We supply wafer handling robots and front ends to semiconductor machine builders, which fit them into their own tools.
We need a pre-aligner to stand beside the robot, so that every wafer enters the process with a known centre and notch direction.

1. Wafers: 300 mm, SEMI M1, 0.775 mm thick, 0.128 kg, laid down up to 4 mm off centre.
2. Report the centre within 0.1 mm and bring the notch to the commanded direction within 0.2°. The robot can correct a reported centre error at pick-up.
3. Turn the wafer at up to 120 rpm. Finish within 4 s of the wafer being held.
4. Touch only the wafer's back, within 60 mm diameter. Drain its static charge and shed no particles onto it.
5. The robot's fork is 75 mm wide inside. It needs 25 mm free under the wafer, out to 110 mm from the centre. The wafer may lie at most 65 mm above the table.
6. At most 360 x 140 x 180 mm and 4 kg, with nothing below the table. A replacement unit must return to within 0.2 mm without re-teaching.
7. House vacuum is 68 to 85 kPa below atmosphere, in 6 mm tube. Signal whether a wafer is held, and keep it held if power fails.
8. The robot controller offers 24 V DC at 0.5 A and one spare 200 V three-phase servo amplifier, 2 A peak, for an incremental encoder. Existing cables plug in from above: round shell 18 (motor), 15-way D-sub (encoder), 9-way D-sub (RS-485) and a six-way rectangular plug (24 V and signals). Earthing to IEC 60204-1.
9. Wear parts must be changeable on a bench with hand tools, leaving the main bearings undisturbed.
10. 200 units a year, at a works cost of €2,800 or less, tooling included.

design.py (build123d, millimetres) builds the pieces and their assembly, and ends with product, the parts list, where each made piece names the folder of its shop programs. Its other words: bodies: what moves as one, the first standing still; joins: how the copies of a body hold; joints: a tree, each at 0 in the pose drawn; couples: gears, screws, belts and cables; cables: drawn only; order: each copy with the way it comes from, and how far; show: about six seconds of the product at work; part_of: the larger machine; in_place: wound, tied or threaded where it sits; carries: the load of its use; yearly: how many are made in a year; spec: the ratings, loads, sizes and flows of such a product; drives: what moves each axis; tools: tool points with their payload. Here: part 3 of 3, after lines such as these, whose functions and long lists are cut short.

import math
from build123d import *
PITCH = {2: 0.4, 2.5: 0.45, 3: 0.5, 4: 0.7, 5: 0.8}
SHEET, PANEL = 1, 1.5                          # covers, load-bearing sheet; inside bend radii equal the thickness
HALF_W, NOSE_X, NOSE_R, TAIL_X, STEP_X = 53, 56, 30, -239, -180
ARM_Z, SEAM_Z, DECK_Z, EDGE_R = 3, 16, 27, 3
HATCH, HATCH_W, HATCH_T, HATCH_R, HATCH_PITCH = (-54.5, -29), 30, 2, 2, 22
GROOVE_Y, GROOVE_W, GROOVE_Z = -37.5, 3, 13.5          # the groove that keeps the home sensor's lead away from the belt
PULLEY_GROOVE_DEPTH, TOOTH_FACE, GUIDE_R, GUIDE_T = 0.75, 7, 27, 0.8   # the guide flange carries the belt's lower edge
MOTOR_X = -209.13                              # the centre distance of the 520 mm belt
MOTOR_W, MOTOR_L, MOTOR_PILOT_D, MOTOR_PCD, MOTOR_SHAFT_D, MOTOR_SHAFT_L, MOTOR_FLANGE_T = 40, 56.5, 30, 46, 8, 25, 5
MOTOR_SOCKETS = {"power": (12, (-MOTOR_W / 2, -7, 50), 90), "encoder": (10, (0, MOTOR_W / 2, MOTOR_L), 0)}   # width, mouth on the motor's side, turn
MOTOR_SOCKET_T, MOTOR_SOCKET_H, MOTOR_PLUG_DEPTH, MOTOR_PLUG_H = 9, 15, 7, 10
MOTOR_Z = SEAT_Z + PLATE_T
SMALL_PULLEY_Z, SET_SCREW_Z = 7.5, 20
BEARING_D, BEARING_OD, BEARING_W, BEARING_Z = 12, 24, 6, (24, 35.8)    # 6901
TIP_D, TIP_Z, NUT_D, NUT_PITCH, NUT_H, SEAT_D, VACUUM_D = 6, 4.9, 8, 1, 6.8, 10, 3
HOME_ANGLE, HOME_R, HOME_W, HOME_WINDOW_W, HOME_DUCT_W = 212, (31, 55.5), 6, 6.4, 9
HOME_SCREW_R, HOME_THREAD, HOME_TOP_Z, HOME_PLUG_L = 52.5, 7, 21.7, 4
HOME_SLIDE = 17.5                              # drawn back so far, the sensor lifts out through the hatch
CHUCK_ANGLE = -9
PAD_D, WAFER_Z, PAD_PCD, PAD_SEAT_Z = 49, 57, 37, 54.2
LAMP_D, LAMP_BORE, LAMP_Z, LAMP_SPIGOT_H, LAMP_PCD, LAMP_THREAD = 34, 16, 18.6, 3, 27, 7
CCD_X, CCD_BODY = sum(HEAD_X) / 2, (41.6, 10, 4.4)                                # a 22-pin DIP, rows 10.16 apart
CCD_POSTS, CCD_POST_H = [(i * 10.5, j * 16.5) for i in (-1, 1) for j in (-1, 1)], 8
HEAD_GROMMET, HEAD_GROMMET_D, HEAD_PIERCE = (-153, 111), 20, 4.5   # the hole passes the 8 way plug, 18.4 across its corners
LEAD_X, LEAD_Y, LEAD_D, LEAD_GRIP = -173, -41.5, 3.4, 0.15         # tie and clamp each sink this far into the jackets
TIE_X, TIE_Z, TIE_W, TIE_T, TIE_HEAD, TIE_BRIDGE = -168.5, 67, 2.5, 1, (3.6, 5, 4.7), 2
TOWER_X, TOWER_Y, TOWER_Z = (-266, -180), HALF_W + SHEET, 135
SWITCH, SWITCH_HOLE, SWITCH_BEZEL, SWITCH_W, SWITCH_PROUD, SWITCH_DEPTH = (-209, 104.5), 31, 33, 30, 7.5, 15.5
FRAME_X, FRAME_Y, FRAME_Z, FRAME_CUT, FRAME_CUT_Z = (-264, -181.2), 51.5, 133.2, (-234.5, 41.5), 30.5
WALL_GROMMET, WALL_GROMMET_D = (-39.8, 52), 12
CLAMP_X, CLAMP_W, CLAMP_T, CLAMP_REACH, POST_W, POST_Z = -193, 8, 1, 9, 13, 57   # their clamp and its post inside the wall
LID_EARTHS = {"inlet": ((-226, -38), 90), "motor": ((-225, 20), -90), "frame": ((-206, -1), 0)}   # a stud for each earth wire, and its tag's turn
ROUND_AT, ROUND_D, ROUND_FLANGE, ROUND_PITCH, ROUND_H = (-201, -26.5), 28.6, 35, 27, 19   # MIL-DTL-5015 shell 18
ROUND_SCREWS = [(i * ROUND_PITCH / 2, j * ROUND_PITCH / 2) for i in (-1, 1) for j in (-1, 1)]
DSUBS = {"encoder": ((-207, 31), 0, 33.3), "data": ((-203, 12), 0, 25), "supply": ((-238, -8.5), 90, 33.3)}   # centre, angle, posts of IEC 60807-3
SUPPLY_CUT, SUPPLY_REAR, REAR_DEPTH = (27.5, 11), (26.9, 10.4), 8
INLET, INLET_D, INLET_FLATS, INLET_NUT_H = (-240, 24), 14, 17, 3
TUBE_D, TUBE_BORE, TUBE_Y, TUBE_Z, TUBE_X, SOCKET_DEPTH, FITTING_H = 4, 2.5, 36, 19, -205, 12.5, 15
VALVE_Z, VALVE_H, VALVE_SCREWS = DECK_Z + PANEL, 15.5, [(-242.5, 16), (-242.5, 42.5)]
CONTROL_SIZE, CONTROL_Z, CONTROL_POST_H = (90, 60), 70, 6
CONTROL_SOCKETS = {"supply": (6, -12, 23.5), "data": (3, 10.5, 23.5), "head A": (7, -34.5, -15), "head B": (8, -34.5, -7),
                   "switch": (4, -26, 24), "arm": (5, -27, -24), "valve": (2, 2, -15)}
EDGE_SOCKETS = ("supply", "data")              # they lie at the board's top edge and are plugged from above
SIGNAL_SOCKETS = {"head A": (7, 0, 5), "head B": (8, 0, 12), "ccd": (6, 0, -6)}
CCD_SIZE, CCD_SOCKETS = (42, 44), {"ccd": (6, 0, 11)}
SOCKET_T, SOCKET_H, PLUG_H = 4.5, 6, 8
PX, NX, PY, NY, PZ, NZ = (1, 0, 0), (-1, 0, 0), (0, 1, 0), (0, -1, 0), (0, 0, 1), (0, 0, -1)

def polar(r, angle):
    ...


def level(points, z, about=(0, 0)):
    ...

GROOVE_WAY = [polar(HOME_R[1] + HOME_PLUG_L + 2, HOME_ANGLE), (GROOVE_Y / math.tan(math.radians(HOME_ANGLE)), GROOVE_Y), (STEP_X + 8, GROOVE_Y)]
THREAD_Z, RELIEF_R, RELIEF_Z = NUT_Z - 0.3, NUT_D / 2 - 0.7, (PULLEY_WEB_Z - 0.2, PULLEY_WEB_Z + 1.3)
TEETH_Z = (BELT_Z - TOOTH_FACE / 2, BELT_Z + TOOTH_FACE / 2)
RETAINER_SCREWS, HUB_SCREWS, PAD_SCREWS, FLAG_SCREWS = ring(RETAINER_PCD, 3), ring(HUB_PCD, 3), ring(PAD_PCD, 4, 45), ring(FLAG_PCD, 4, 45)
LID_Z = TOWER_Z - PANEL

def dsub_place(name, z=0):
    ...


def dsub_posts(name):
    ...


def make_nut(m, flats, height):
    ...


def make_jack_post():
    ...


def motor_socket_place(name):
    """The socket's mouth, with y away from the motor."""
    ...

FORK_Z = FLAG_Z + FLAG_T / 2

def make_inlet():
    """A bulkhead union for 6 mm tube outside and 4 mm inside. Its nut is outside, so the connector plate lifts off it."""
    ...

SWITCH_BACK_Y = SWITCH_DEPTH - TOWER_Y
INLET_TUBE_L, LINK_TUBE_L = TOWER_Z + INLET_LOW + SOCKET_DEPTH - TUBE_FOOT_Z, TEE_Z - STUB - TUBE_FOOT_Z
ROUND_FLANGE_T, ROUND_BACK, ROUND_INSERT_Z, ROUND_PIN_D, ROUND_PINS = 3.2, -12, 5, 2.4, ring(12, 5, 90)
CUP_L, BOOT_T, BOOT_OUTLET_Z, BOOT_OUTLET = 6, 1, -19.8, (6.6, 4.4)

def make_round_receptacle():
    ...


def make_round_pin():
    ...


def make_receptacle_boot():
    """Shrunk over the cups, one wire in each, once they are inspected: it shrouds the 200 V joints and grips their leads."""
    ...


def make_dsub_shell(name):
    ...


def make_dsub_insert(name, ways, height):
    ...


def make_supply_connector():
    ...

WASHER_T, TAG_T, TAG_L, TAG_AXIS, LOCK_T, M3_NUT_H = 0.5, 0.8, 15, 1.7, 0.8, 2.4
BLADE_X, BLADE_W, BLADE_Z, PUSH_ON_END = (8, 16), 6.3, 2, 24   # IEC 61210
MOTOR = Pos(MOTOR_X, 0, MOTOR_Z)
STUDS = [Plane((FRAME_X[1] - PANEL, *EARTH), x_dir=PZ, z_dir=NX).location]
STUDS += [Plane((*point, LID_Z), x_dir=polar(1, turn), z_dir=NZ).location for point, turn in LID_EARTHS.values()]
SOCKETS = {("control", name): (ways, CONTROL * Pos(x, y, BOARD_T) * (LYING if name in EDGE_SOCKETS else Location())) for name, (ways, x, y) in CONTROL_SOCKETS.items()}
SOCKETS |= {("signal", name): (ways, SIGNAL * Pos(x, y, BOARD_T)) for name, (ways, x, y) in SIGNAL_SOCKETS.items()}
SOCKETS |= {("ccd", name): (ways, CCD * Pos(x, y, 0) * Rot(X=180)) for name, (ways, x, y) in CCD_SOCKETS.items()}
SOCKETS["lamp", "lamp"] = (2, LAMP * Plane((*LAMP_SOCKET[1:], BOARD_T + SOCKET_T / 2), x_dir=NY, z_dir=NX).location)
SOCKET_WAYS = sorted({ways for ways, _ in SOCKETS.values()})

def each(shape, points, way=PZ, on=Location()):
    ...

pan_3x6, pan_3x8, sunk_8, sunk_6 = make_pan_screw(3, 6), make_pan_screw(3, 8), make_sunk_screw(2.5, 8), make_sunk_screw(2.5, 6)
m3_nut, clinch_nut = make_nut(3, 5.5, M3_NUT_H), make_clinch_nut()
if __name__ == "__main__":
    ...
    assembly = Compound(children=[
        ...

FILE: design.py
        Pos(*ROUND_AT, LID_Z) * make_round_receptacle(),  # Motor receptacle-1
        *each(make_round_pin(), level(ROUND_PINS, LID_Z, ROUND_AT)),  # Receptacle pin
        Pos(*ROUND_AT, LID_Z) * make_receptacle_boot(),  # Receptacle boot-1
        *each(pan_3x8, level(ROUND_SCREWS, TOWER_Z, ROUND_AT)),  # Receptacle screw
        *each(m3_nut, level(ROUND_SCREWS, LID_Z - ROUND_FLANGE_T, ROUND_AT), NZ),  # Receptacle nut
        dsub_place("encoder", TOWER_Z) * make_dsub_shell("encoder"),  # Encoder connector-1
        dsub_place("encoder", TOWER_Z) * make_dsub_insert("encoder", 15, 3),  # Encoder insert-1
        dsub_place("data", TOWER_Z) * make_dsub_shell("data"),  # Data connector-1
        dsub_place("data", TOWER_Z) * make_dsub_insert("data", 9, 6.7),  # Data insert-1
        dsub_place("supply", TOWER_Z) * make_supply_connector(),  # Supply connector-1
        *each(make_jack_post(), level([post for name in DSUBS for post in dsub_posts(name)], TOWER_Z + 1)),  # Jack post
        *[dsub_place(name, LID_Z - M3_NUT_H) * Pos(s * span / 2, 0) * Rot(Z=30) * m3_nut for name, (_, _, span) in DSUBS.items() for s in (1, -1)],  # Post nut
        Pos(*INLET, TOWER_Z) * make_inlet(),  # Vacuum inlet-1
        Pos(*INLET, TOWER_Z) * make_nut(INLET_D, INLET_FLATS, INLET_NUT_H),  # Inlet nut-1
    ])


# ======== Product

def copies(name, count, first=1):
    return [f"{name}-{k}" for k in range(first, first + count)]


def made(folder, material, finish):
    return {"folder": folder, "material": material, "finish": finish}


def unit(name, material, finish, grams, **more):
    return {"bought": name, "material": material, "finish": finish, "grams": grams, **more}


def thread(d, start, way, length, male=False, pitch=None):
    return {"male": male, "d": d, "pitch": pitch or PITCH[d], "from": list(start), "to": list(Vector(start) + Vector(way) * length)}


def put(names, way=PZ, travel=30):
    return {"put": [names] if isinstance(names, str) else names, "from": list(way), "travel": travel}


def group(name, *steps):
    return {"group": name, "steps": list(steps)}


def cable(d, finish, *corners):
    """A lead along straight runs, bent at a little over three diameters."""
    points = [Vector(c) for c in corners]
    ways = [(b - a).normalized() for a, b in zip(points, points[1:])]
    stations = [(points[0], ways[0])]
    for corner, before, after in zip(points[1:], ways, ways[1:]):
        half, radius = math.radians(before.get_angle(after)) / 2, 3.08 * d
        reach, bulge = radius * math.tan(half), radius * (1 / math.cos(half) - 1)
        stations += [(corner - before * reach, before), (corner + (after - before).normalized() * bulge, (before + after).normalized()), (corner + after * reach, after)]
    stations.append((points[-1], ways[-1]))
    stations = [s for k, s in enumerate(stations) if k in (0, len(stations) - 1) or min((s[0] - stations[k - 1][0]).length, (s[0] - points[-1]).length) > 0.5]
    return {"d": d, "finish": finish, "through": [["frame", [round(v, 2) for v in p], [round(v, 4) for v in w]] for p, w in stations]}


def twin(*corners):
    """A red and a black wire side by side."""
    return [cable(1.2, colour, *(Vector(c) + (0, side, 0) for c in corners)) for colour, side in (("red plastic", -0.8), ("black plastic", 0.8))]


def mouth(board, name, out=0.0, side=0.0):
    """Where the lead leaves a plug, or a point out in front of it."""
    return tuple((SOCKETS[board, name][1] * Pos(side, 0, PLUG_H + out)).position)


def socket_copy(board, name, kind="Socket"):
    ways = SOCKETS[board, name][0]
    return f"{kind} {ways} way-{[key for key in SOCKETS if SOCKETS[key][0] == ways].index((board, name)) + 1}"


def earthed(k, way, terminal):
    return [put(f"Earth stud-{k}", tuple(-v for v in way)), *[put(name, way) for name in (f"Earth washer-{k}", terminal, f"Earth lock washer-{k}", f"Earth nut-{k}")]]


def soldered(board, way):
    return [put(socket_copy(*key), way, 12) for key in SOCKETS if key[0] == board]


def plugged(board, name, way_out):
    """The plug of a finished lead, pushed straight home; way_out leads from before its socket to the open."""
    return {"put": [socket_copy(board, name, "Plug")], "path": [list(Vector(mouth(board, name, PLUG_H)) - Vector(mouth(board, name))), list(way_out)]}


def head_lead(name, side):
    """side: -1 for the lower lead of the pair, 1 for the upper. The bow in the tower lets its plug be drawn."""
    start, end, off = mouth("signal", name), mouth("control", name), side * LEAD_D / 2
    x, y, high, low, crest = HEAD_GROMMET[0] + HEAD_PIERCE, WALL_GROMMET[0], HEAD_GROMMET[1] + off, WALL_GROMMET[1] + off, end[2] + 9
    return cable(LEAD_D, "black rubber", start, (start[0], 7, start[2]), (x, -14, high), (x, LEAD_Y, high), (LEAD_X - 1.2 * off, LEAD_Y, high), (TIE_X - off, LEAD_Y, TIE_Z + 8),
                 (TIE_X - off, LEAD_Y, low), (FRAME_X[1] - PANEL / 2, y, low), (CLAMP_X - 11.5 + side, y, low), (-215.5 + side, y, crest), (-227, y, crest), mouth("control", name, 9), end)


def earth_wire(*corners):
    return cable(1.8, "#6fae2a plastic", *corners)


def beneath(name):
    return (*DSUBS[name][0], TOWER_Z - REAR_DEPTH)


ALUMINIUM, STAINLESS, TURNING_STEEL = "aluminium 6061-T6", "stainless steel 304", "stainless steel 303"
SERVO = "AC servo motor 50 W, 200 V, 0.159 N m, 3000 rpm, flange 40, medium inertia 0.04 kg cm2, with 2048 line encoder"
VALVE = "vacuum solenoid valve 3/2, M5, 24 V DC 1 W, open at rest"
GAUGE = "digital vacuum switch 30 x 30, 0 to -101 kPa, set to -55 kPa, 24 V 1 W, with panel bezel"
RECEPTACLE = "round receptacle MS3102A18-11P, 5 pins, 250 V 13 A"
TUBE = "soft polyurethane tube 4 x 2.5, least bend radius 10"
BOARDS = {"control": "Control board-1", "signal": "Signal board-1", "ccd": "CCD board-1", "lamp": "Lamp board-1"}
# The clinch nuts, studs and standoffs are the hardened grade for stainless sheet.
SCREWS = {"Cover screw": "ISO4762 M3x12", "Access screw": "ISO10642 M2x6", "Port screw": "ISO10642 M2.5x8", "Gallery plug": "ISO4026 M4x4", "Riser plug": "ISO4026 M3x3",
          "Plate washer": "ISO7089 M4", "Plate screw": "ISO4762 M4x16", "Motor screw": "ISO4762 M4x10", "Pulley set screw": "ISO4026 M3x4", "Housing screw": "ISO4762 M3x10",
          "Retainer screw": "ISO10642 M2.5x8", "Spindle nut": "ISO4032 M8x1", "Flag screw": "ISO7045 M2.5x10", "Home screw": "ISO7045 M2.5x12", "Hub screw": "ISO10642 M2.5x6",
          "Sensor screw": "ISO4762 M4x30", "Jaw screw": "ISO4762 M4x16", "Tension screw": "ISO4762 M3x16", "Lamp screw": "ISO7045 M2.5x16", "CCD screw": "ISO7045 M2.5x5",
          "Standoff screw": "ISO10642 M2.5x8", "Signal screw": "ISO7045 M3x6", "Back screw": "ISO7045 M3x6", "Front screw": "ISO7045 M3x6", "Frame screw": "ISO4762 M4x8",
          "Belt cover screw": "ISO10642 M2.5x6", "Control screw": "ISO7045 M3x6", "Valve screw": "ISO7045 M2.5x6", "Clip screw": "ISO7045 M3x8", "Tower screw": "ISO7045 M3x6",
          "Lid screw": "ISO7045 M3x6", "Receptacle screw": "ISO7045 M3x8", "Long dowel": "ISO2338 3x24", "Short dowel": "ISO2338 3x10", "Clinch nut": "CLINCH M3",
          "Port dowel": "ISO2338 3x12", "Bracket screw": "ISO7045 M3x5", "Clamp screw": "ISO7045 M3x6", "Signal standoff": "STANDOFF M3x8", "Control standoff": "STANDOFF M3x6",
          "Earth stud": "STUD M3x8", "Earth washer": "ISO7089 M3", "Earth nut": "ISO4032 M3", "Receptacle nut": "ISO4032 M3", "Post nut": "ISO4032 M3"}
HOME_OUT = (*polar(HOME_R[1] + HOME_PLUG_L, HOME_ANGLE), FORK_Z)
POWER_OUT, ENCODER_OUT = (tuple((MOTOR * motor_socket_place(name) * Pos(0, MOTOR_SOCKET_T / 2, MOTOR_PLUG_H)).position) for name in MOTOR_SOCKETS)
BOOT_Z, BEDDED_Z, WAY_Z = LID_Z + BOOT_OUTLET_Z, GROOVE_Z + 0.9, LAMP_Z + SOCKET_T / 2
PUSH_ON_OUT = tuple((STUDS[0] * Pos(PUSH_ON_END, 0, WASHER_T + BLADE_Z + TAG_T / 2)).position)
INLET_TAG, MOTOR_TAG, FRAME_TAG = (tuple((place * Pos(TAG_L, 0, WASHER_T + TAG_AXIS)).position) for place in STUDS[1:])
POWER_EARTH = tuple(Vector(POWER_OUT) + (0, -3.4, 0))

product = {
    "name": "Wafer pre-aligner",
    "yearly": 200,
    "part_of": "wafer handling front end",
    "pieces": {
        "Base": made("base", ALUMINIUM, "aluminium"),
        "Top cover": made("top_cover", ALUMINIUM, "aluminium"),
        "Access plate": made("access_plate", "aluminium 5052-H32", "aluminium"),
        "Belt cover": made("belt_cover", "aluminium 5052-H32", "aluminium"),
        "Port block": made("port_block", ALUMINIUM, "aluminium"),
        "Motor plate": made("motor_plate", ALUMINIUM, "aluminium"),
        "Bearing housing": made("bearing_housing", ALUMINIUM, "black anodised"),
        "Bearing retainer": made("bearing_retainer", ALUMINIUM, "black anodised"),
        "Bearing spacer": made("bearing_spacer", TURNING_STEEL, "stainless steel"),
        "Outer spacer": made("outer_spacer", TURNING_STEEL, "stainless steel"),
        "Spindle shaft": made("spindle_shaft", TURNING_STEEL, "stainless steel") | {"threads": [thread(NUT_D, (0, 0, THREAD_Z), PZ, RELIEF_Z[0] - THREAD_Z, True, NUT_PITCH)]},
        "Pulley hub": made("pulley_hub", ALUMINIUM, "aluminium"),
        "Home flag": made("home_flag", STAINLESS, "stainless steel"),
        "Hub cone": made("hub_cone", TURNING_STEEL, "polished stainless steel"),
        # The pad is of the carbon-filled, conductive grade. It drains the wafer through the hub, the shaft, the bearings' conductive grease and the housing's bare seats.
        "Chuck pad": made("chuck_pad", "acetal (POM)", "black plastic"),
        "Sensor base": made("sensor_base", ALUMINIUM, "aluminium"),
        "Sensor frame": made("sensor_frame", ALUMINIUM, "aluminium"),
        "Lens holder": made("lens_holder", ALUMINIUM, "black anodised"),
        "Lamp holder": made("lamp_holder", "acetal (POM)", "black plastic"),
        "Front cover": made("front_cover", STAINLESS, "polished stainless steel"),
        "Back cover": made("back_cover", STAINLESS, "polished stainless steel"),

        "Cable hood": made("cable_hood", STAINLESS, "polished stainless steel"),
        "Tower frame": made("tower_frame", STAINLESS, "polished stainless steel"),
        "Board bracket": made("board_bracket", STAINLESS, "stainless steel"),
        "Tower cover": made("tower_cover", STAINLESS, "polished stainless steel"),
        "Connector plate": made("connector_plate", STAINLESS, "polished stainless steel"),
        "Control board": made("control_board", "FR4", "green plastic"),
        "Signal board": made("signal_board", "FR4", "green plastic"),
        "CCD board": made("ccd_board", "FR4", "green plastic"),
        "Lamp board": made("lamp_board", "FR4", "green plastic"),
        **{name: {"bought": size, "finish": "stainless steel"} for name, size in SCREWS.items()},
        "Pad screw": {"bought": "ISO4762 M2.5x6", "finish": "blackened steel"},
        "Holder screw": {"bought": "ISO4017 M2.5x12", "finish": "blackened steel"},
        "Bearing inner ring": {"bought": "BEARING 6901"},
        "Bearing outer ring": {"bought": "BEARING 6901"},
        "Chuck O-ring": {"bought": "ORING 7x1.5", "material": "rubber FKM"},
        "Lens O-ring": {"bought": "ORING 27x1.5", "material": "rubber FKM"},
        "Wave washer": unit("wave spring washer for bearing 6901, 23.6 x 19.6 x 0.3, 35 N", "spring steel", "bright steel", 0.3, flexible=True),
        "Key": unit("parallel key DIN6885 A 3 x 3 x 6, steel C45", "steel C45", "bright steel", 0.4),
        "Rotary seal": unit("rotary shaft seal 6 x 12 x 3, filled PTFE lip in FKM", "rubber FKM", "black rubber", 0.4),
        "Servo motor": unit(SERVO, "aluminium", "black paint", 250),
        "Motor encoder": unit(SERVO, "PBT-GF30", "#9c1f1a plastic", 35),
        "Motor shaft": unit(SERVO, "steel", "bright steel", 15),
        "Motor plug": unit("motor power plug, 4 way, keyed and latched, 250 V 3 A", "PA6", "black plastic", 2),
        "Encoder plug": unit("encoder plug, 8 way, keyed and latched, 30 V 1 A", "PA6", "black plastic", 1.5),
        "Motor pulley": unit("timing pulley 2GT, 20 teeth, 6 mm belt, bore 8", "aluminium 6061", "aluminium", 4.5,
                             threads=[thread(3, Vector(way) * MOTOR_SHAFT_D / 2 + (0, 0, SET_SCREW_Z - SMALL_PULLEY_Z), way, 4) for way in (PX, PY)]),
        "Chuck pulley": unit("timing pulley 2GT, 80 teeth, 6 mm belt, one flange, bore 25 H7, 4 M2.5 on 33", "aluminium 6061", "aluminium", 31,
                             threads=[thread(2.5, p, NZ, TOOTH_FACE + GUIDE_T) for p in level(FLAG_SCREWS, TEETH_Z[1])]),
        "Timing belt": unit("timing belt 2GT, 2 mm pitch, 6 wide, endless, 520 long, 260 teeth, low-dust", "rubber", "black rubber", 4, flexible=True),
        "Home sensor": unit("photo-interrupter, 2.2 mm slot, 24 V 15 mA, NPN, with socket", "PBT-GF30", "black plastic", 1.2),
        "Home plug": unit("miniature plug, 3 way, 1 mm pitch, 1 A", "PA6", "white plastic", 0.1),
        "Dust seal": unit("self-adhesive closed-cell sponge strip, 12 x 4.5, 96 long", "foam", "black rubber", 0.8),
        "Lens": unit("aspheric collimating lens 30 mm, plano-convex, f 28.4 mm, dense flint glass", "glass", "clear glass", 10),
        "Filter glass": unit("red band-pass filter 660 nm, 40 nm wide, coated on RG630 glass, cut to 34 x 17 x 2", "glass", "clear red glass", 3),
        "Line sensor": unit("linear CCD, 2048 pixels of 14 um, 5 V, 22-pin DIP 41.6 x 10", "ceramic", "dark grey plastic", 5),
        "CCD standoff": unit("hexagon standoff M2.5 x 8, female-female, 5 across flats, brass", "brass", "brass", 1.2,
                             threads=[thread(2.5, (0, 0, 0), PZ, CCD_POST_H)]),
        **{f"{kind} {n} way": unit(f"JST PH connector, {n} way, header and keyed plug, 2 A", "PA6", "white plastic", 0.07 * n) for kind in ("Socket", "Plug") for n in SOCKET_WAYS},
        "Head grommet": unit("split membrane grommet for a 20 mm hole, 20 x 16, 1 mm panel, pierced for two leads", "rubber", "black rubber", 1.9, flexible=True),
        "Wall grommet": unit("split membrane grommet for a 12 mm hole, 12 x 8, 1.5 mm panel, pierced for two leads", "rubber", "black rubber", 0.9, flexible=True),
        "Cable clip": unit("nylon cable tie mount with saddle, screw mount M3", "PA6", "white plastic", 0.7),
        "Cable tie": unit("cable tie 2.5 x 100, nylon, 80 N", "PA6", "white plastic", 0.3, flexible=True),
        "Lead clamp": unit("nylon P-clip for flat or twin cable 6.5 x 3.1, 8 wide, M3", "PA6", "white plastic", 0.4, flexible=True),
        "Tube clip": unit("nylon P-clip 4 mm, 8 wide, M3", "PA6", "white plastic", 0.4),
        "Earth tag": unit("insulated crimp ring tag M3, 0.75 mm2, 18 long", "copper", "tin", 0.5),
        "Earth tab": unit("cranked tab terminal 6.3 x 0.8 for an M3 stud", "brass", "tin", 0.7),
        "Earth push-on": unit("insulated push-on terminal 6.3, locking, 0.75 mm2", "brass", "tin", 0.9),
        "Earth lock washer": unit("spring lock washer M3, DIN 127 B, 3.1 x 6.2 x 0.8", "spring steel", "bright steel", 0.1),
        "Vacuum valve": unit(VALVE, "aluminium", "aluminium", 18,
                             threads=[thread(5, (INLET[0], y, VALVE_Z + VALVE_H), NZ, 5) for y in (INLET[1], TUBE_Y)] + [thread(2.5, p, PZ, 6) for p in level(VALVE_SCREWS, VALVE_Z)]),
        "Valve coil": unit(VALVE, "PA6", "dark grey plastic", 15),
        "Fitting": unit("push-in pneumatic fitting M5, 4 mm tube, straight, miniature", "brass", "nickel", 3, threads=[thread(5, (0, 0, 0), NZ, 3.5, True)]),
        "Filter": unit("in-line vacuum filter 5 um, push-in, 4 mm tube", "PC", "clear", 5),
        "Tee": unit("push-in tee, 4 mm tube", "PBT-GF30", "white plastic", 4),
        **{name: unit(f"{TUBE}, {length:g} long", "TPU", "#4f8fd0 plastic", round(0.009 * length, 1), flexible=True)
           for name, length in (("Inlet tube", INLET_TUBE_L), ("Link tube", LINK_TUBE_L), ("Filter tube", 52), ("Chuck tube", 199), ("Switch tube", 108))},
        "Vacuum inlet": unit("push-in bulkhead union, 6 to 4 mm tube, M14x1 with two flats, polypropylene", "PP", "#e6dfd8 plastic", 6, threads=[thread(INLET_D, (0, 0, -PANEL), PZ, 15, True, 1)]),
        "Inlet nut": unit("panel nut M14x1, 17 across flats", "PP", "white plastic", 0.5, threads=[thread(INLET_D, (0, 0, 0), PZ, INLET_NUT_H, pitch=1)]),
        "Vacuum switch": unit(GAUGE, "PBT-GF30", "white plastic", 40),
        "Switch display": unit(GAUGE, "acrylic", "#33352c plastic", 0.3),
        "Switch set key": unit(GAUGE, "ABS", "#3f6fd0 plastic", 0.05),
        "Switch arrow key": unit(GAUGE, "ABS", "#6c6f75 plastic", 0.05),
        "Switch clip": unit("panel mount clip for a 30 x 30 pressure switch", "acetal (POM)", "white plastic", 2),
        "Rating plate": unit("blank adhesive polyester label 57 x 26", "PET", "#d9d9e6 plastic", 0.4),
        "Serial plate": unit("blank adhesive polyester label 30 x 10", "PET", "white plastic", 0.1),
        "Port tag": unit("blank adhesive polyester label 10 x 6", "PET", "white plastic", 0.02),
        "Motor receptacle": unit(RECEPTACLE, "aluminium", "#2b2f33 paint", 32),
        "Receptacle pin": unit(RECEPTACLE, "brass", "silver", 1.1),
        "Receptacle boot": unit("right-angle heat-shrink boot for shell 18, adhesive-lined, 600 V", "TPE", "black rubber", 2),
        "Encoder connector": unit("D-sub 15 panel socket, 5 A", "steel", "nickel", 7),
        "Encoder insert": unit("D-sub 15 panel socket, 5 A", "PBT-GF30", "#8794ad plastic", 2),
        "Data connector": unit("D-sub 9 panel socket, 5 A", "steel", "nickel", 5),
        "Data insert": unit("D-sub 9 panel socket, 5 A", "PBT-GF30", "black plastic", 1.5),
        "Supply connector": unit("rectangular panel connector, 6 way, keyed, 24 V 3 A", "PBT-GF30", "#1e1e2a plastic", 8),
        "Jack post": unit("jack post for panel connectors, M3 x 6, 5 high", "brass", "nickel", 0.8, threads=[thread(3, (0, 0, 0), NZ, 6, True)]),
    },
    "bodies": {
        "frame": ["Base-1"],
        "chuck": ["Spindle shaft-1", *copies("Bearing inner ring", 2), "Bearing spacer-1", "Key-1", "Pulley hub-1", "Chuck pulley-1", "Spindle nut-1", "Home flag-1", *copies("Flag screw", 4),
                  "Hub cone-1", *copies("Hub screw", 3), "Chuck O-ring-1", "Chuck pad-1", *copies("Pad screw", 4)],
        "rotor": ["Motor shaft-1", "Motor pulley-1", *copies("Pulley set screw", 2)],
    },
    "joins": [
        *[[pin, "Base-1", "press"] for pin in ("Long dowel-1", "Long dowel-2", "Short dowel-1")],
        *[[pin, "Port block-1", "press"] for pin in copies("Port dowel", 2)],
        *[[pin, "Sensor base-1", "press"] for pin in copies("Short dowel", 2, 2)],
        *[[race, "Spindle shaft-1", "press"] for race in copies("Bearing inner ring", 2)],
        ["Rotary seal-1", "Port block-1", "press"],
        # Thread locker on all that turns, and thread sealant on the plugs of the vacuum galleries.
        *[[screw, seat, "glue"] for name, count, seat in (("Spindle nut", 1, "Spindle shaft-1"), ("Hub screw", 3, "Spindle shaft-1"), ("Pad screw", 4, "Hub cone-1"),
                                                          ("Flag screw", 4, "Chuck pulley-1"), ("Pulley set screw", 2, "Motor pulley-1"),
                                                          ("Gallery plug", 1, "Port block-1"), ("Riser plug", 1, "Port block-1")) for screw in copies(name, count)],
        ["Earth stud-1", "Tower frame-1", "press"], ["Clinch nut-8", "Tower frame-1", "press"],
        *[[stud, "Connector plate-1", "press"] for stud in copies("Earth stud", len(LID_EARTHS), 2)],
        *[[nut, "Board bracket-1", "press"] for nut in copies("Clinch nut", 3, 5)],
        *[[nut, "Tower cover-1", "press"] for nut in copies("Clinch nut", 4)],
        *[[post, "Back cover-1", "press"] for post in copies("Signal standoff", 4)],
        *[[post, "Board bracket-1", "press"] for post in copies("Control standoff", 4)],
        *[[socket_copy(*key), BOARDS[key[0]], "solder"] for key in SOCKETS],
        ["Line sensor-1", "CCD board-1", "solder"],
        ["Head grommet-1", "Front cover-1", "snap"], ["Wall grommet-1", "Tower frame-1", "snap"], ["Cable tie-1", "Cable clip-1", "tie"],
        ["Filter glass-1", "Sensor frame-1", "glue"],   # sealed all round with an elastic, low-outgassing epoxy
        ["Switch clip-1", "Vacuum switch-1", "clamp"],
        ["Motor plug-1", "Servo motor-1", "snap"], ["Encoder plug-1", "Motor encoder-1", "snap"],
        ["Home plug-1", "Home sensor-1", "press"], ["Earth push-on-1", "Earth tab-1", "press"],   # gripped by their contacts
        ["Receptacle boot-1", "Motor receptacle-1", "glue"], ["Dust seal-1", "Tower frame-1", "glue"],
        # Display, keys, pins and inserts are fitted in their units as sold
        *[[face, "Vacuum switch-1", "glue"] for face in ("Switch display-1", "Switch set key-1", *copies("Switch arrow key", 2))],
        *[[pin, "Motor receptacle-1", "press"] for pin in copies("Receptacle pin", 5)],
        ["Encoder insert-1", "Encoder connector-1", "crimp"], ["Data insert-1", "Data connector-1", "crimp"],
        ["Rating plate-1", "Tower cover-1", "glue"], ["Serial plate-1", "Tower cover-1", "glue"], ["Port tag-1", "Connector plate-1", "glue"],
        # Each tube is held by the collet of its fitting and comes out when the collar is pressed
        # The line runs inlet, valve, tee, filter, chuck: the filter guards valve and switch, and cleans the air that vents the chuck.
        *[[tube, fitting, "press"] for tube, ends in (("Inlet tube-1", ("Vacuum inlet-1", "Fitting-1")), ("Link tube-1", ("Fitting-2", "Tee-1")), ("Filter tube-1", ("Tee-1", "Filter-1")),
                                                      ("Chuck tube-1", ("Filter-1", "Fitting-3")), ("Switch tube-1", ("Tee-1", "Vacuum switch-1"))) for fitting in ends],
    ],
    "joints": [
        {"name": "theta", "type": "hinge", "on": "frame", "moves": "chuck", "at": [0, 0, BEARING_Z[1]], "axis": [0, 0, 1]},
        {"name": "motor", "type": "hinge", "on": "frame", "moves": "rotor", "at": [MOTOR_X, 0, MOTOR_Z], "axis": [0, 0, 1]},
    ],
    "couples": [{"follows": "motor", "drive": "theta", "between": ["Motor pulley-1", "Chuck pulley-1"], "belt": "Timing belt-1"}],
    # 0.159 N m x 4 x 0.9; the amplifier limits the peak to the 26 N that the belt carries. Wafer and chuck are 25 times the rotor's inertia, of 35 allowed.
    # With a wafer on, every ramp, the stop circuit's too, is limited to 20 rad/s2. That takes 0.029 N m; at the switch's 55 kPa the pad's grooves hold 0.040.
    "drives": [{"joint": "theta", "by": ["Servo motor-1", "Motor shaft-1"], "rated": 0.57, "peak": 0.66, "speed": 720, "brake": False}],
    "tools": [{"on": "Chuck pad-1", "at": [0, 0, WAFER_Z], "payload_kg": 0.128}],
    # Supply rails
    #   200 V three-phase, 0.55 A rated, 2 A peak: from the servo amplifier in the robot's controller, by the round receptacle (13 A).
    #     The amplifier's breaker and current limit protect it, and the host's stop circuit ramps the chuck down and cuts it.
    #   5 V, 0.15 A: from that amplifier to the encoder, by the D-sub 15.
    #   24 V, 0.3 A: from the controller, by the rectangular connector (3 A) and a 0.5 A fuse on the control board.
    #   5 V, 0.2 A: from the converter on the control board, for its logic, the lamp and the boards in the head.
    # Loads and inputs, in the order of the cables
    #   Servo motor: U, V and W, 3 x 0.5 mm2, from the round receptacle's boot to the motor plug. It has no brake.
    #   Earth, 0.75 mm2, one wire on each terminal (IEC 60204-1, 13.1.1): from the receptacle's earth pin to the first stud of the connector plate;
    #     from its second stud to the motor plug, longer than the live cores; from its third to the tab on the tower frame's stud.
    #   Encoder: supply and A, B, Z pairs, from the encoder plug to the D-sub 15.
    #   Control board: J1 (24 V, valve command, vacuum and home outputs, scan trigger) and J2 (RS-485, to the D-sub 9).
    #   Vacuum switch: J5. Valve: J7, driven by Q2. Home sensor and lamp: J6, the lamp driven by Q1.
    # Every lead is fitted finished and tested, with its plugs on.
    # The connector plate is wired on the bench. Its leads have 60 mm of slack, and end in five plugs that are pushed in from above.
    # The head leads come and go with the sensor. They are tied on the head and clamped inside the wall, so the run beside the wafer can't lengthen.
    # To take the sensor off: tower cover off, both plugs drawn, clamp, grommet and tie off, and the leads slid forward out of the wall's slot.
    # That uncovers the sensor's front left screw. The loop of the lamp's leads then lets the sensor lift 35 mm for unplugging the lamp.
    "cables": [
        cable(4, "black rubber", (ROUND_AT[0] + 1.1, ROUND_AT[1] + 6, BOOT_Z), (ROUND_AT[0] + 1.1, 19, BOOT_Z), (POWER_OUT[0], 19, BOOT_Z), (*POWER_OUT[:2], BOOT_Z), POWER_OUT),
        earth_wire((ROUND_AT[0] - 2, ROUND_AT[1] + 2, BOOT_Z), (ROUND_AT[0] - 2, -4.5, BOOT_Z), (INLET_TAG[0], -4.5, INLET_TAG[2] - 3), (INLET_TAG[0], -15.5, INLET_TAG[2]), INLET_TAG),
        earth_wire(MOTOR_TAG, (MOTOR_TAG[0], -1, MOTOR_TAG[2]), (-218, -1, 100), (-218, -36, 100), (POWER_EARTH[0], -36, 104), (*POWER_EARTH[:2], 104), POWER_EARTH),
        earth_wire(FRAME_TAG, (-185, *FRAME_TAG[1:]), (-185, FRAME_TAG[1], 90), (PUSH_ON_OUT[0], 22, 90), (PUSH_ON_OUT[0], 22, 119), (*PUSH_ON_OUT[:2], 119), PUSH_ON_OUT),
        cable(4, "black rubber", ENCODER_OUT, (*ENCODER_OUT[:2], 110.5), (-195, 47.5, 110.5), (-195, 47.5, 72), (-220, 47.5, 72), (-220, 47.5, 98), (*DSUBS["encoder"][0], 120), beneath("encoder")),
        cable(3, "grey plastic", beneath("supply"), (*DSUBS["supply"][0], 117.5), (DSUBS["supply"][0][0], -45, 117.5), (-257, -45, 113), mouth("control", "supply", 10), mouth("control", "supply")),
        cable(2.8, "grey plastic", beneath("data"), (*DSUBS["data"][0], 118.2), (-244, 14, 118.2), (-244, 14, 85), (-244, -4, 85), (-244, -4, 111), mouth("control", "data", 9.5), mouth("control", "data")),
        cable(2.6, "grey plastic", (SWITCH[0] - 10, SWITCH_BACK_Y, CONTROL_Z + 24), (SWITCH[0] - 10, CONTROL_SOCKETS["switch"][1], CONTROL_Z + 24), mouth("control", "switch")),
        *twin((INLET[0], 2, VALVE_Z + VALVE_H), mouth("control", "valve", 8.4), mouth("control", "valve")),
        cable(1.6, "grey plastic", HOME_OUT, (*GROOVE_WAY[0], FORK_Z), (*GROOVE_WAY[1], BEDDED_Z), (STEP_X + 18, GROOVE_Y, BEDDED_Z), (STEP_X + 8, GROOVE_Y, SEAM_Z + 1.5),
              (TUBE_X, GROOVE_Y, SEAM_Z + 1.5), (TUBE_X, GROOVE_Y, 44), mouth("control", "arm", 10, -3), mouth("control", "arm", 0, -3)),
        *twin(mouth("lamp", "lamp"), mouth("lamp", "lamp", 3), (-175, -34.5, WAY_Z), (TUBE_X + 3, -34.5, WAY_Z), (TUBE_X + 3, -34.5, 38), (TUBE_X + 3, -27, 80), (-214, -27, 80), (-214, -27, 46),
              mouth("control", "arm", 8, 3), mouth("control", "arm", 0, 3)),
        head_lead("head A", -1),
        head_lead("head B", 1),
        cable(2, "grey plastic", mouth("ccd", "ccd"), (CCD_X, -CCD_SOCKETS["ccd"][2], mouth("signal", "ccd")[2]), mouth("signal", "ccd")),
    ],
    "order": [
        {"put": ["Base-1"]},
        put(["Long dowel-1", "Long dowel-2", "Short dowel-1"]),
        group("control", {"put": ["Control board-1"]}, *soldered("control", PX)),
        group("bracket", {"put": ["Board bracket-1"]}, put(copies("Control standoff", 4), NX), put(copies("Clinch nut", 3, 5)), put("@control", PX), put(copies("Control screw", 4), PX)),
        group("tower", {"put": ["Tower frame-1"]}, put("Clinch nut-8", PY), *earthed(1, NX, "Earth tab-1"),
              put(["Vacuum valve-1", "Valve coil-1"]), put(copies("Valve screw", 2), NZ), put(copies("Fitting", 2)), put("@bracket", NX), put(copies("Bracket screw", 3), NZ),
              plugged("control", "valve", (0, 0, 80))),
        put("@tower"), put(copies("Frame screw", 4), PZ, 120),
        group("motor", {"put": ["Motor plate-1"]}, put(["Servo motor-1", "Motor encoder-1", "Motor shaft-1"], PZ, 40), put(copies("Motor screw", 2), PZ, 80),
              put("Motor pulley-1", NZ), put("Pulley set screw-1", PX), put("Pulley set screw-2", PY)),
        put("@motor", PZ, 130),
        group("pulley", {"put": ["Chuck pulley-1"]}, put("Pulley hub-1"), put("Home flag-1"), put(copies("Flag screw", 4))),
        group("spindle", {"put": ["Bearing housing-1"]}, put(["Bearing outer ring-1", "Bearing inner ring-1"]), put(["Bearing spacer-1", "Outer spacer-1"]),
              put(["Bearing outer ring-2", "Bearing inner ring-2"]), put("Wave washer-1"), put("Bearing retainer-1"), put(copies("Retainer screw", 3)),
              put("Spindle shaft-1", PZ, 50), {"put": ["Key-1"], "path": [[*polar(3, CHUCK_ANGLE), 0], [0, 0, -30]]}, put("@pulley", NZ), put("Spindle nut-1", NZ)),
        put("@spindle"), put(copies("Housing screw", 4)),
        {"put": ["Timing belt-1"], "in_place": "wound"},   # slipped over both pulleys from below, with the motor slid forward
        put("Tension screw-1", NX),   # drawn up until the belt's span sounds 105 Hz, which is 15 N; the plate screws then lock it
        put(copies("Plate washer", 4), PZ, 110), put(copies("Plate screw", 4), PZ, 120),
        group("port", {"put": ["Port block-1"]}, put(copies("Port dowel", 2)), put("Rotary seal-1"), put("Gallery plug-1", NX), put("Riser plug-1"), put("Fitting-3", NX)),
        put("@port", NZ), put(copies("Port screw", 4), NZ),
        group("branch", {"put": ["Tee-1"]}, put("Link tube-1", NZ), put("Filter tube-1", PX), put("Filter-1", NZ)),
        put("@branch", PZ, 110), put("Inlet tube-1", PZ, 90), put("Vacuum inlet-1"),
        put(copies("Tube clip", 2)), put(copies("Clip screw", 2)), {"put": ["Chuck tube-1"], "in_place": "threaded"}, put("Belt cover-1", NZ), put(copies("Belt cover screw", 6), NZ),
        plugged("control", "arm", (0, -35, 0)),   # with it, the leads of lamp and home sensor are laid along the base
        {"put": ["Top cover-1"], "path": [[0, 0, 40], [240, 0, 0]]}, put(copies("Cover screw", 4)), put("Dust seal-1", PX, 8),
        {"put": ["Home sensor-1"], "path": [[*polar(HOME_SLIDE, HOME_ANGLE), 0], list(Vector(HATCH) - Vector(polar(sum(HOME_R) / 2 + HOME_SLIDE, HOME_ANGLE))), [0, 0, 30]]}, put("Home screw-1"),
        {"put": ["Home plug-1"], "path": [[*polar(3, HOME_ANGLE), 0], [0, 0, 30]]}, put("Access plate-1"), put(copies("Access screw", 4)),
        group("receiver", {"put": ["CCD board-1"]}, put("Line sensor-1", NZ), *soldered("ccd", PZ), put(copies("CCD standoff", 4), NZ), put(copies("CCD screw", 4))),
        group("signal", {"put": ["Signal board-1"]}, *soldered("signal", NY)),
        group("back", {"put": ["Back cover-1"]}, put(copies("Signal standoff", 4), PY), put("@signal", NY), put(copies("Signal screw", 4), NY)),
        # The free plugs of the head leads go through the front cover's bare hole; the grommet is then put round the leads.
        group("head", {"put": ["Sensor frame-1"]}, put("Filter glass-1", NZ, 40), put("@receiver", NY, 70), put(copies("Standoff screw", 4), NZ, 40), put("@back", PY), put(copies("Back screw", 4), PY),
              *[plugged("signal", name, (0, -50, 0)) for name in SIGNAL_SOCKETS], plugged("ccd", "ccd", (0, -35, 0)),
              put("Front cover-1", NY), put("Head grommet-1", NY), put("Cable hood-1", NY), put(copies("Front screw", 4, 2), NY, 40)),
        group("lamp", {"put": ["Lamp board-1"]}, *soldered("lamp", PZ)),
        group("sensor", {"put": ["Sensor base-1"]}, put(copies("Short dowel", 2, 2)), put("Lens O-ring-1"), put("Lens-1"), put("Lens holder-1"), put(copies("Holder screw", 2)),
              put("@head"), put(copies("Jaw screw", 4), NZ), put("Lamp holder-1", NZ), put("@lamp", NZ), put(copies("Lamp screw", 2), NZ),
              plugged("lamp", "lamp", (0, -30, 0))),   # with the sensor held over its seat
        put("@sensor", PZ, 130), put(copies("Sensor screw", 4), PZ, 120), put("Cable clip-1", NY), put("Front screw-1", NY),
        # The head leads are slid into the wall's slot, plugged, tied and clamped.
        put("Wall grommet-1", PX), *[plugged("control", name, (0, -30, 0)) for name in ("head A", "head B")],
        {"put": ["Cable tie-1"], "in_place": "tied"}, put("Lead clamp-1", NY), put("Clamp screw-1", NY),
        put("Hub cone-1"), put(copies("Hub screw", 3)), put("Chuck O-ring-1"), put("Chuck pad-1"), put(copies("Pad screw", 4)),
        group("cover", {"put": ["Tower cover-1"]}, {"put": copies("Clinch nut", 4), "from": list(NZ), "travel": 6},
              put(["Vacuum switch-1", "Switch display-1", "Switch set key-1", *copies("Switch arrow key", 2)], NY, 40),
              {"put": ["Switch clip-1"], "path": [[0, 40, 0], [0, 0, 60]]}, put(["Rating plate-1", "Serial plate-1"], NY)),
        put("@cover", PZ, 130), put(copies("Tower screw", 2), NY), put(copies("Tower screw", 2, 3), PY),
        plugged("control", "switch", (0, 0, 50)), {"put": ["Switch tube-1"], "in_place": "threaded"},
        group("lid", {"put": ["Connector plate-1"]}, *[step for k, tag in enumerate(copies("Earth tag", len(LID_EARTHS)), 2) for step in earthed(k, NZ, tag)],
              put(["Motor receptacle-1", *copies("Receptacle pin", 5)], NZ), put(copies("Receptacle screw", 4)), put(copies("Receptacle nut", 4), NZ), put("Receptacle boot-1", NZ),
              put(["Encoder connector-1", "Encoder insert-1"]), put(["Data connector-1", "Data insert-1"]), put("Supply connector-1"), put(copies("Jack post", 6)),
              put(copies("Post nut", 6), NZ), put("Port tag-1")),
        put(["Motor plug-1", "Encoder plug-1", "Earth push-on-1", *[socket_copy("control", name, "Plug") for name in EDGE_SOCKETS]], PZ, 65),
        put("@lid", PZ, 40), put(copies("Lid screw", 4)), put("Inlet nut-1"),
    ],
    "show": [{"move": {"theta": 360}, "seconds": 2.5}, {"move": {"theta": 360}, "seconds": 0.4}, {"move": {"theta": 215}, "seconds": 1.3},
             {"move": {"theta": 235}, "seconds": 0.6}, {"move": {"theta": 225}, "seconds": 0.5}, {"move": {"theta": 360}, "seconds": 1.2}],
    "carries": [{"on": ["Chuck pad-1"], "newtons": 1.3}],
    "spec": {
        "grams": 3540,
        "volts": 24,   # the boards, valve and switch; the motor takes 200 V from its amplifier
        "flows": [{"of": "air", "bar": -0.85, "in": [*INLET, TOWER_Z + 18], "out": [0, 0, WAFER_Z - 1.5], "bore": 2}],
    },
}
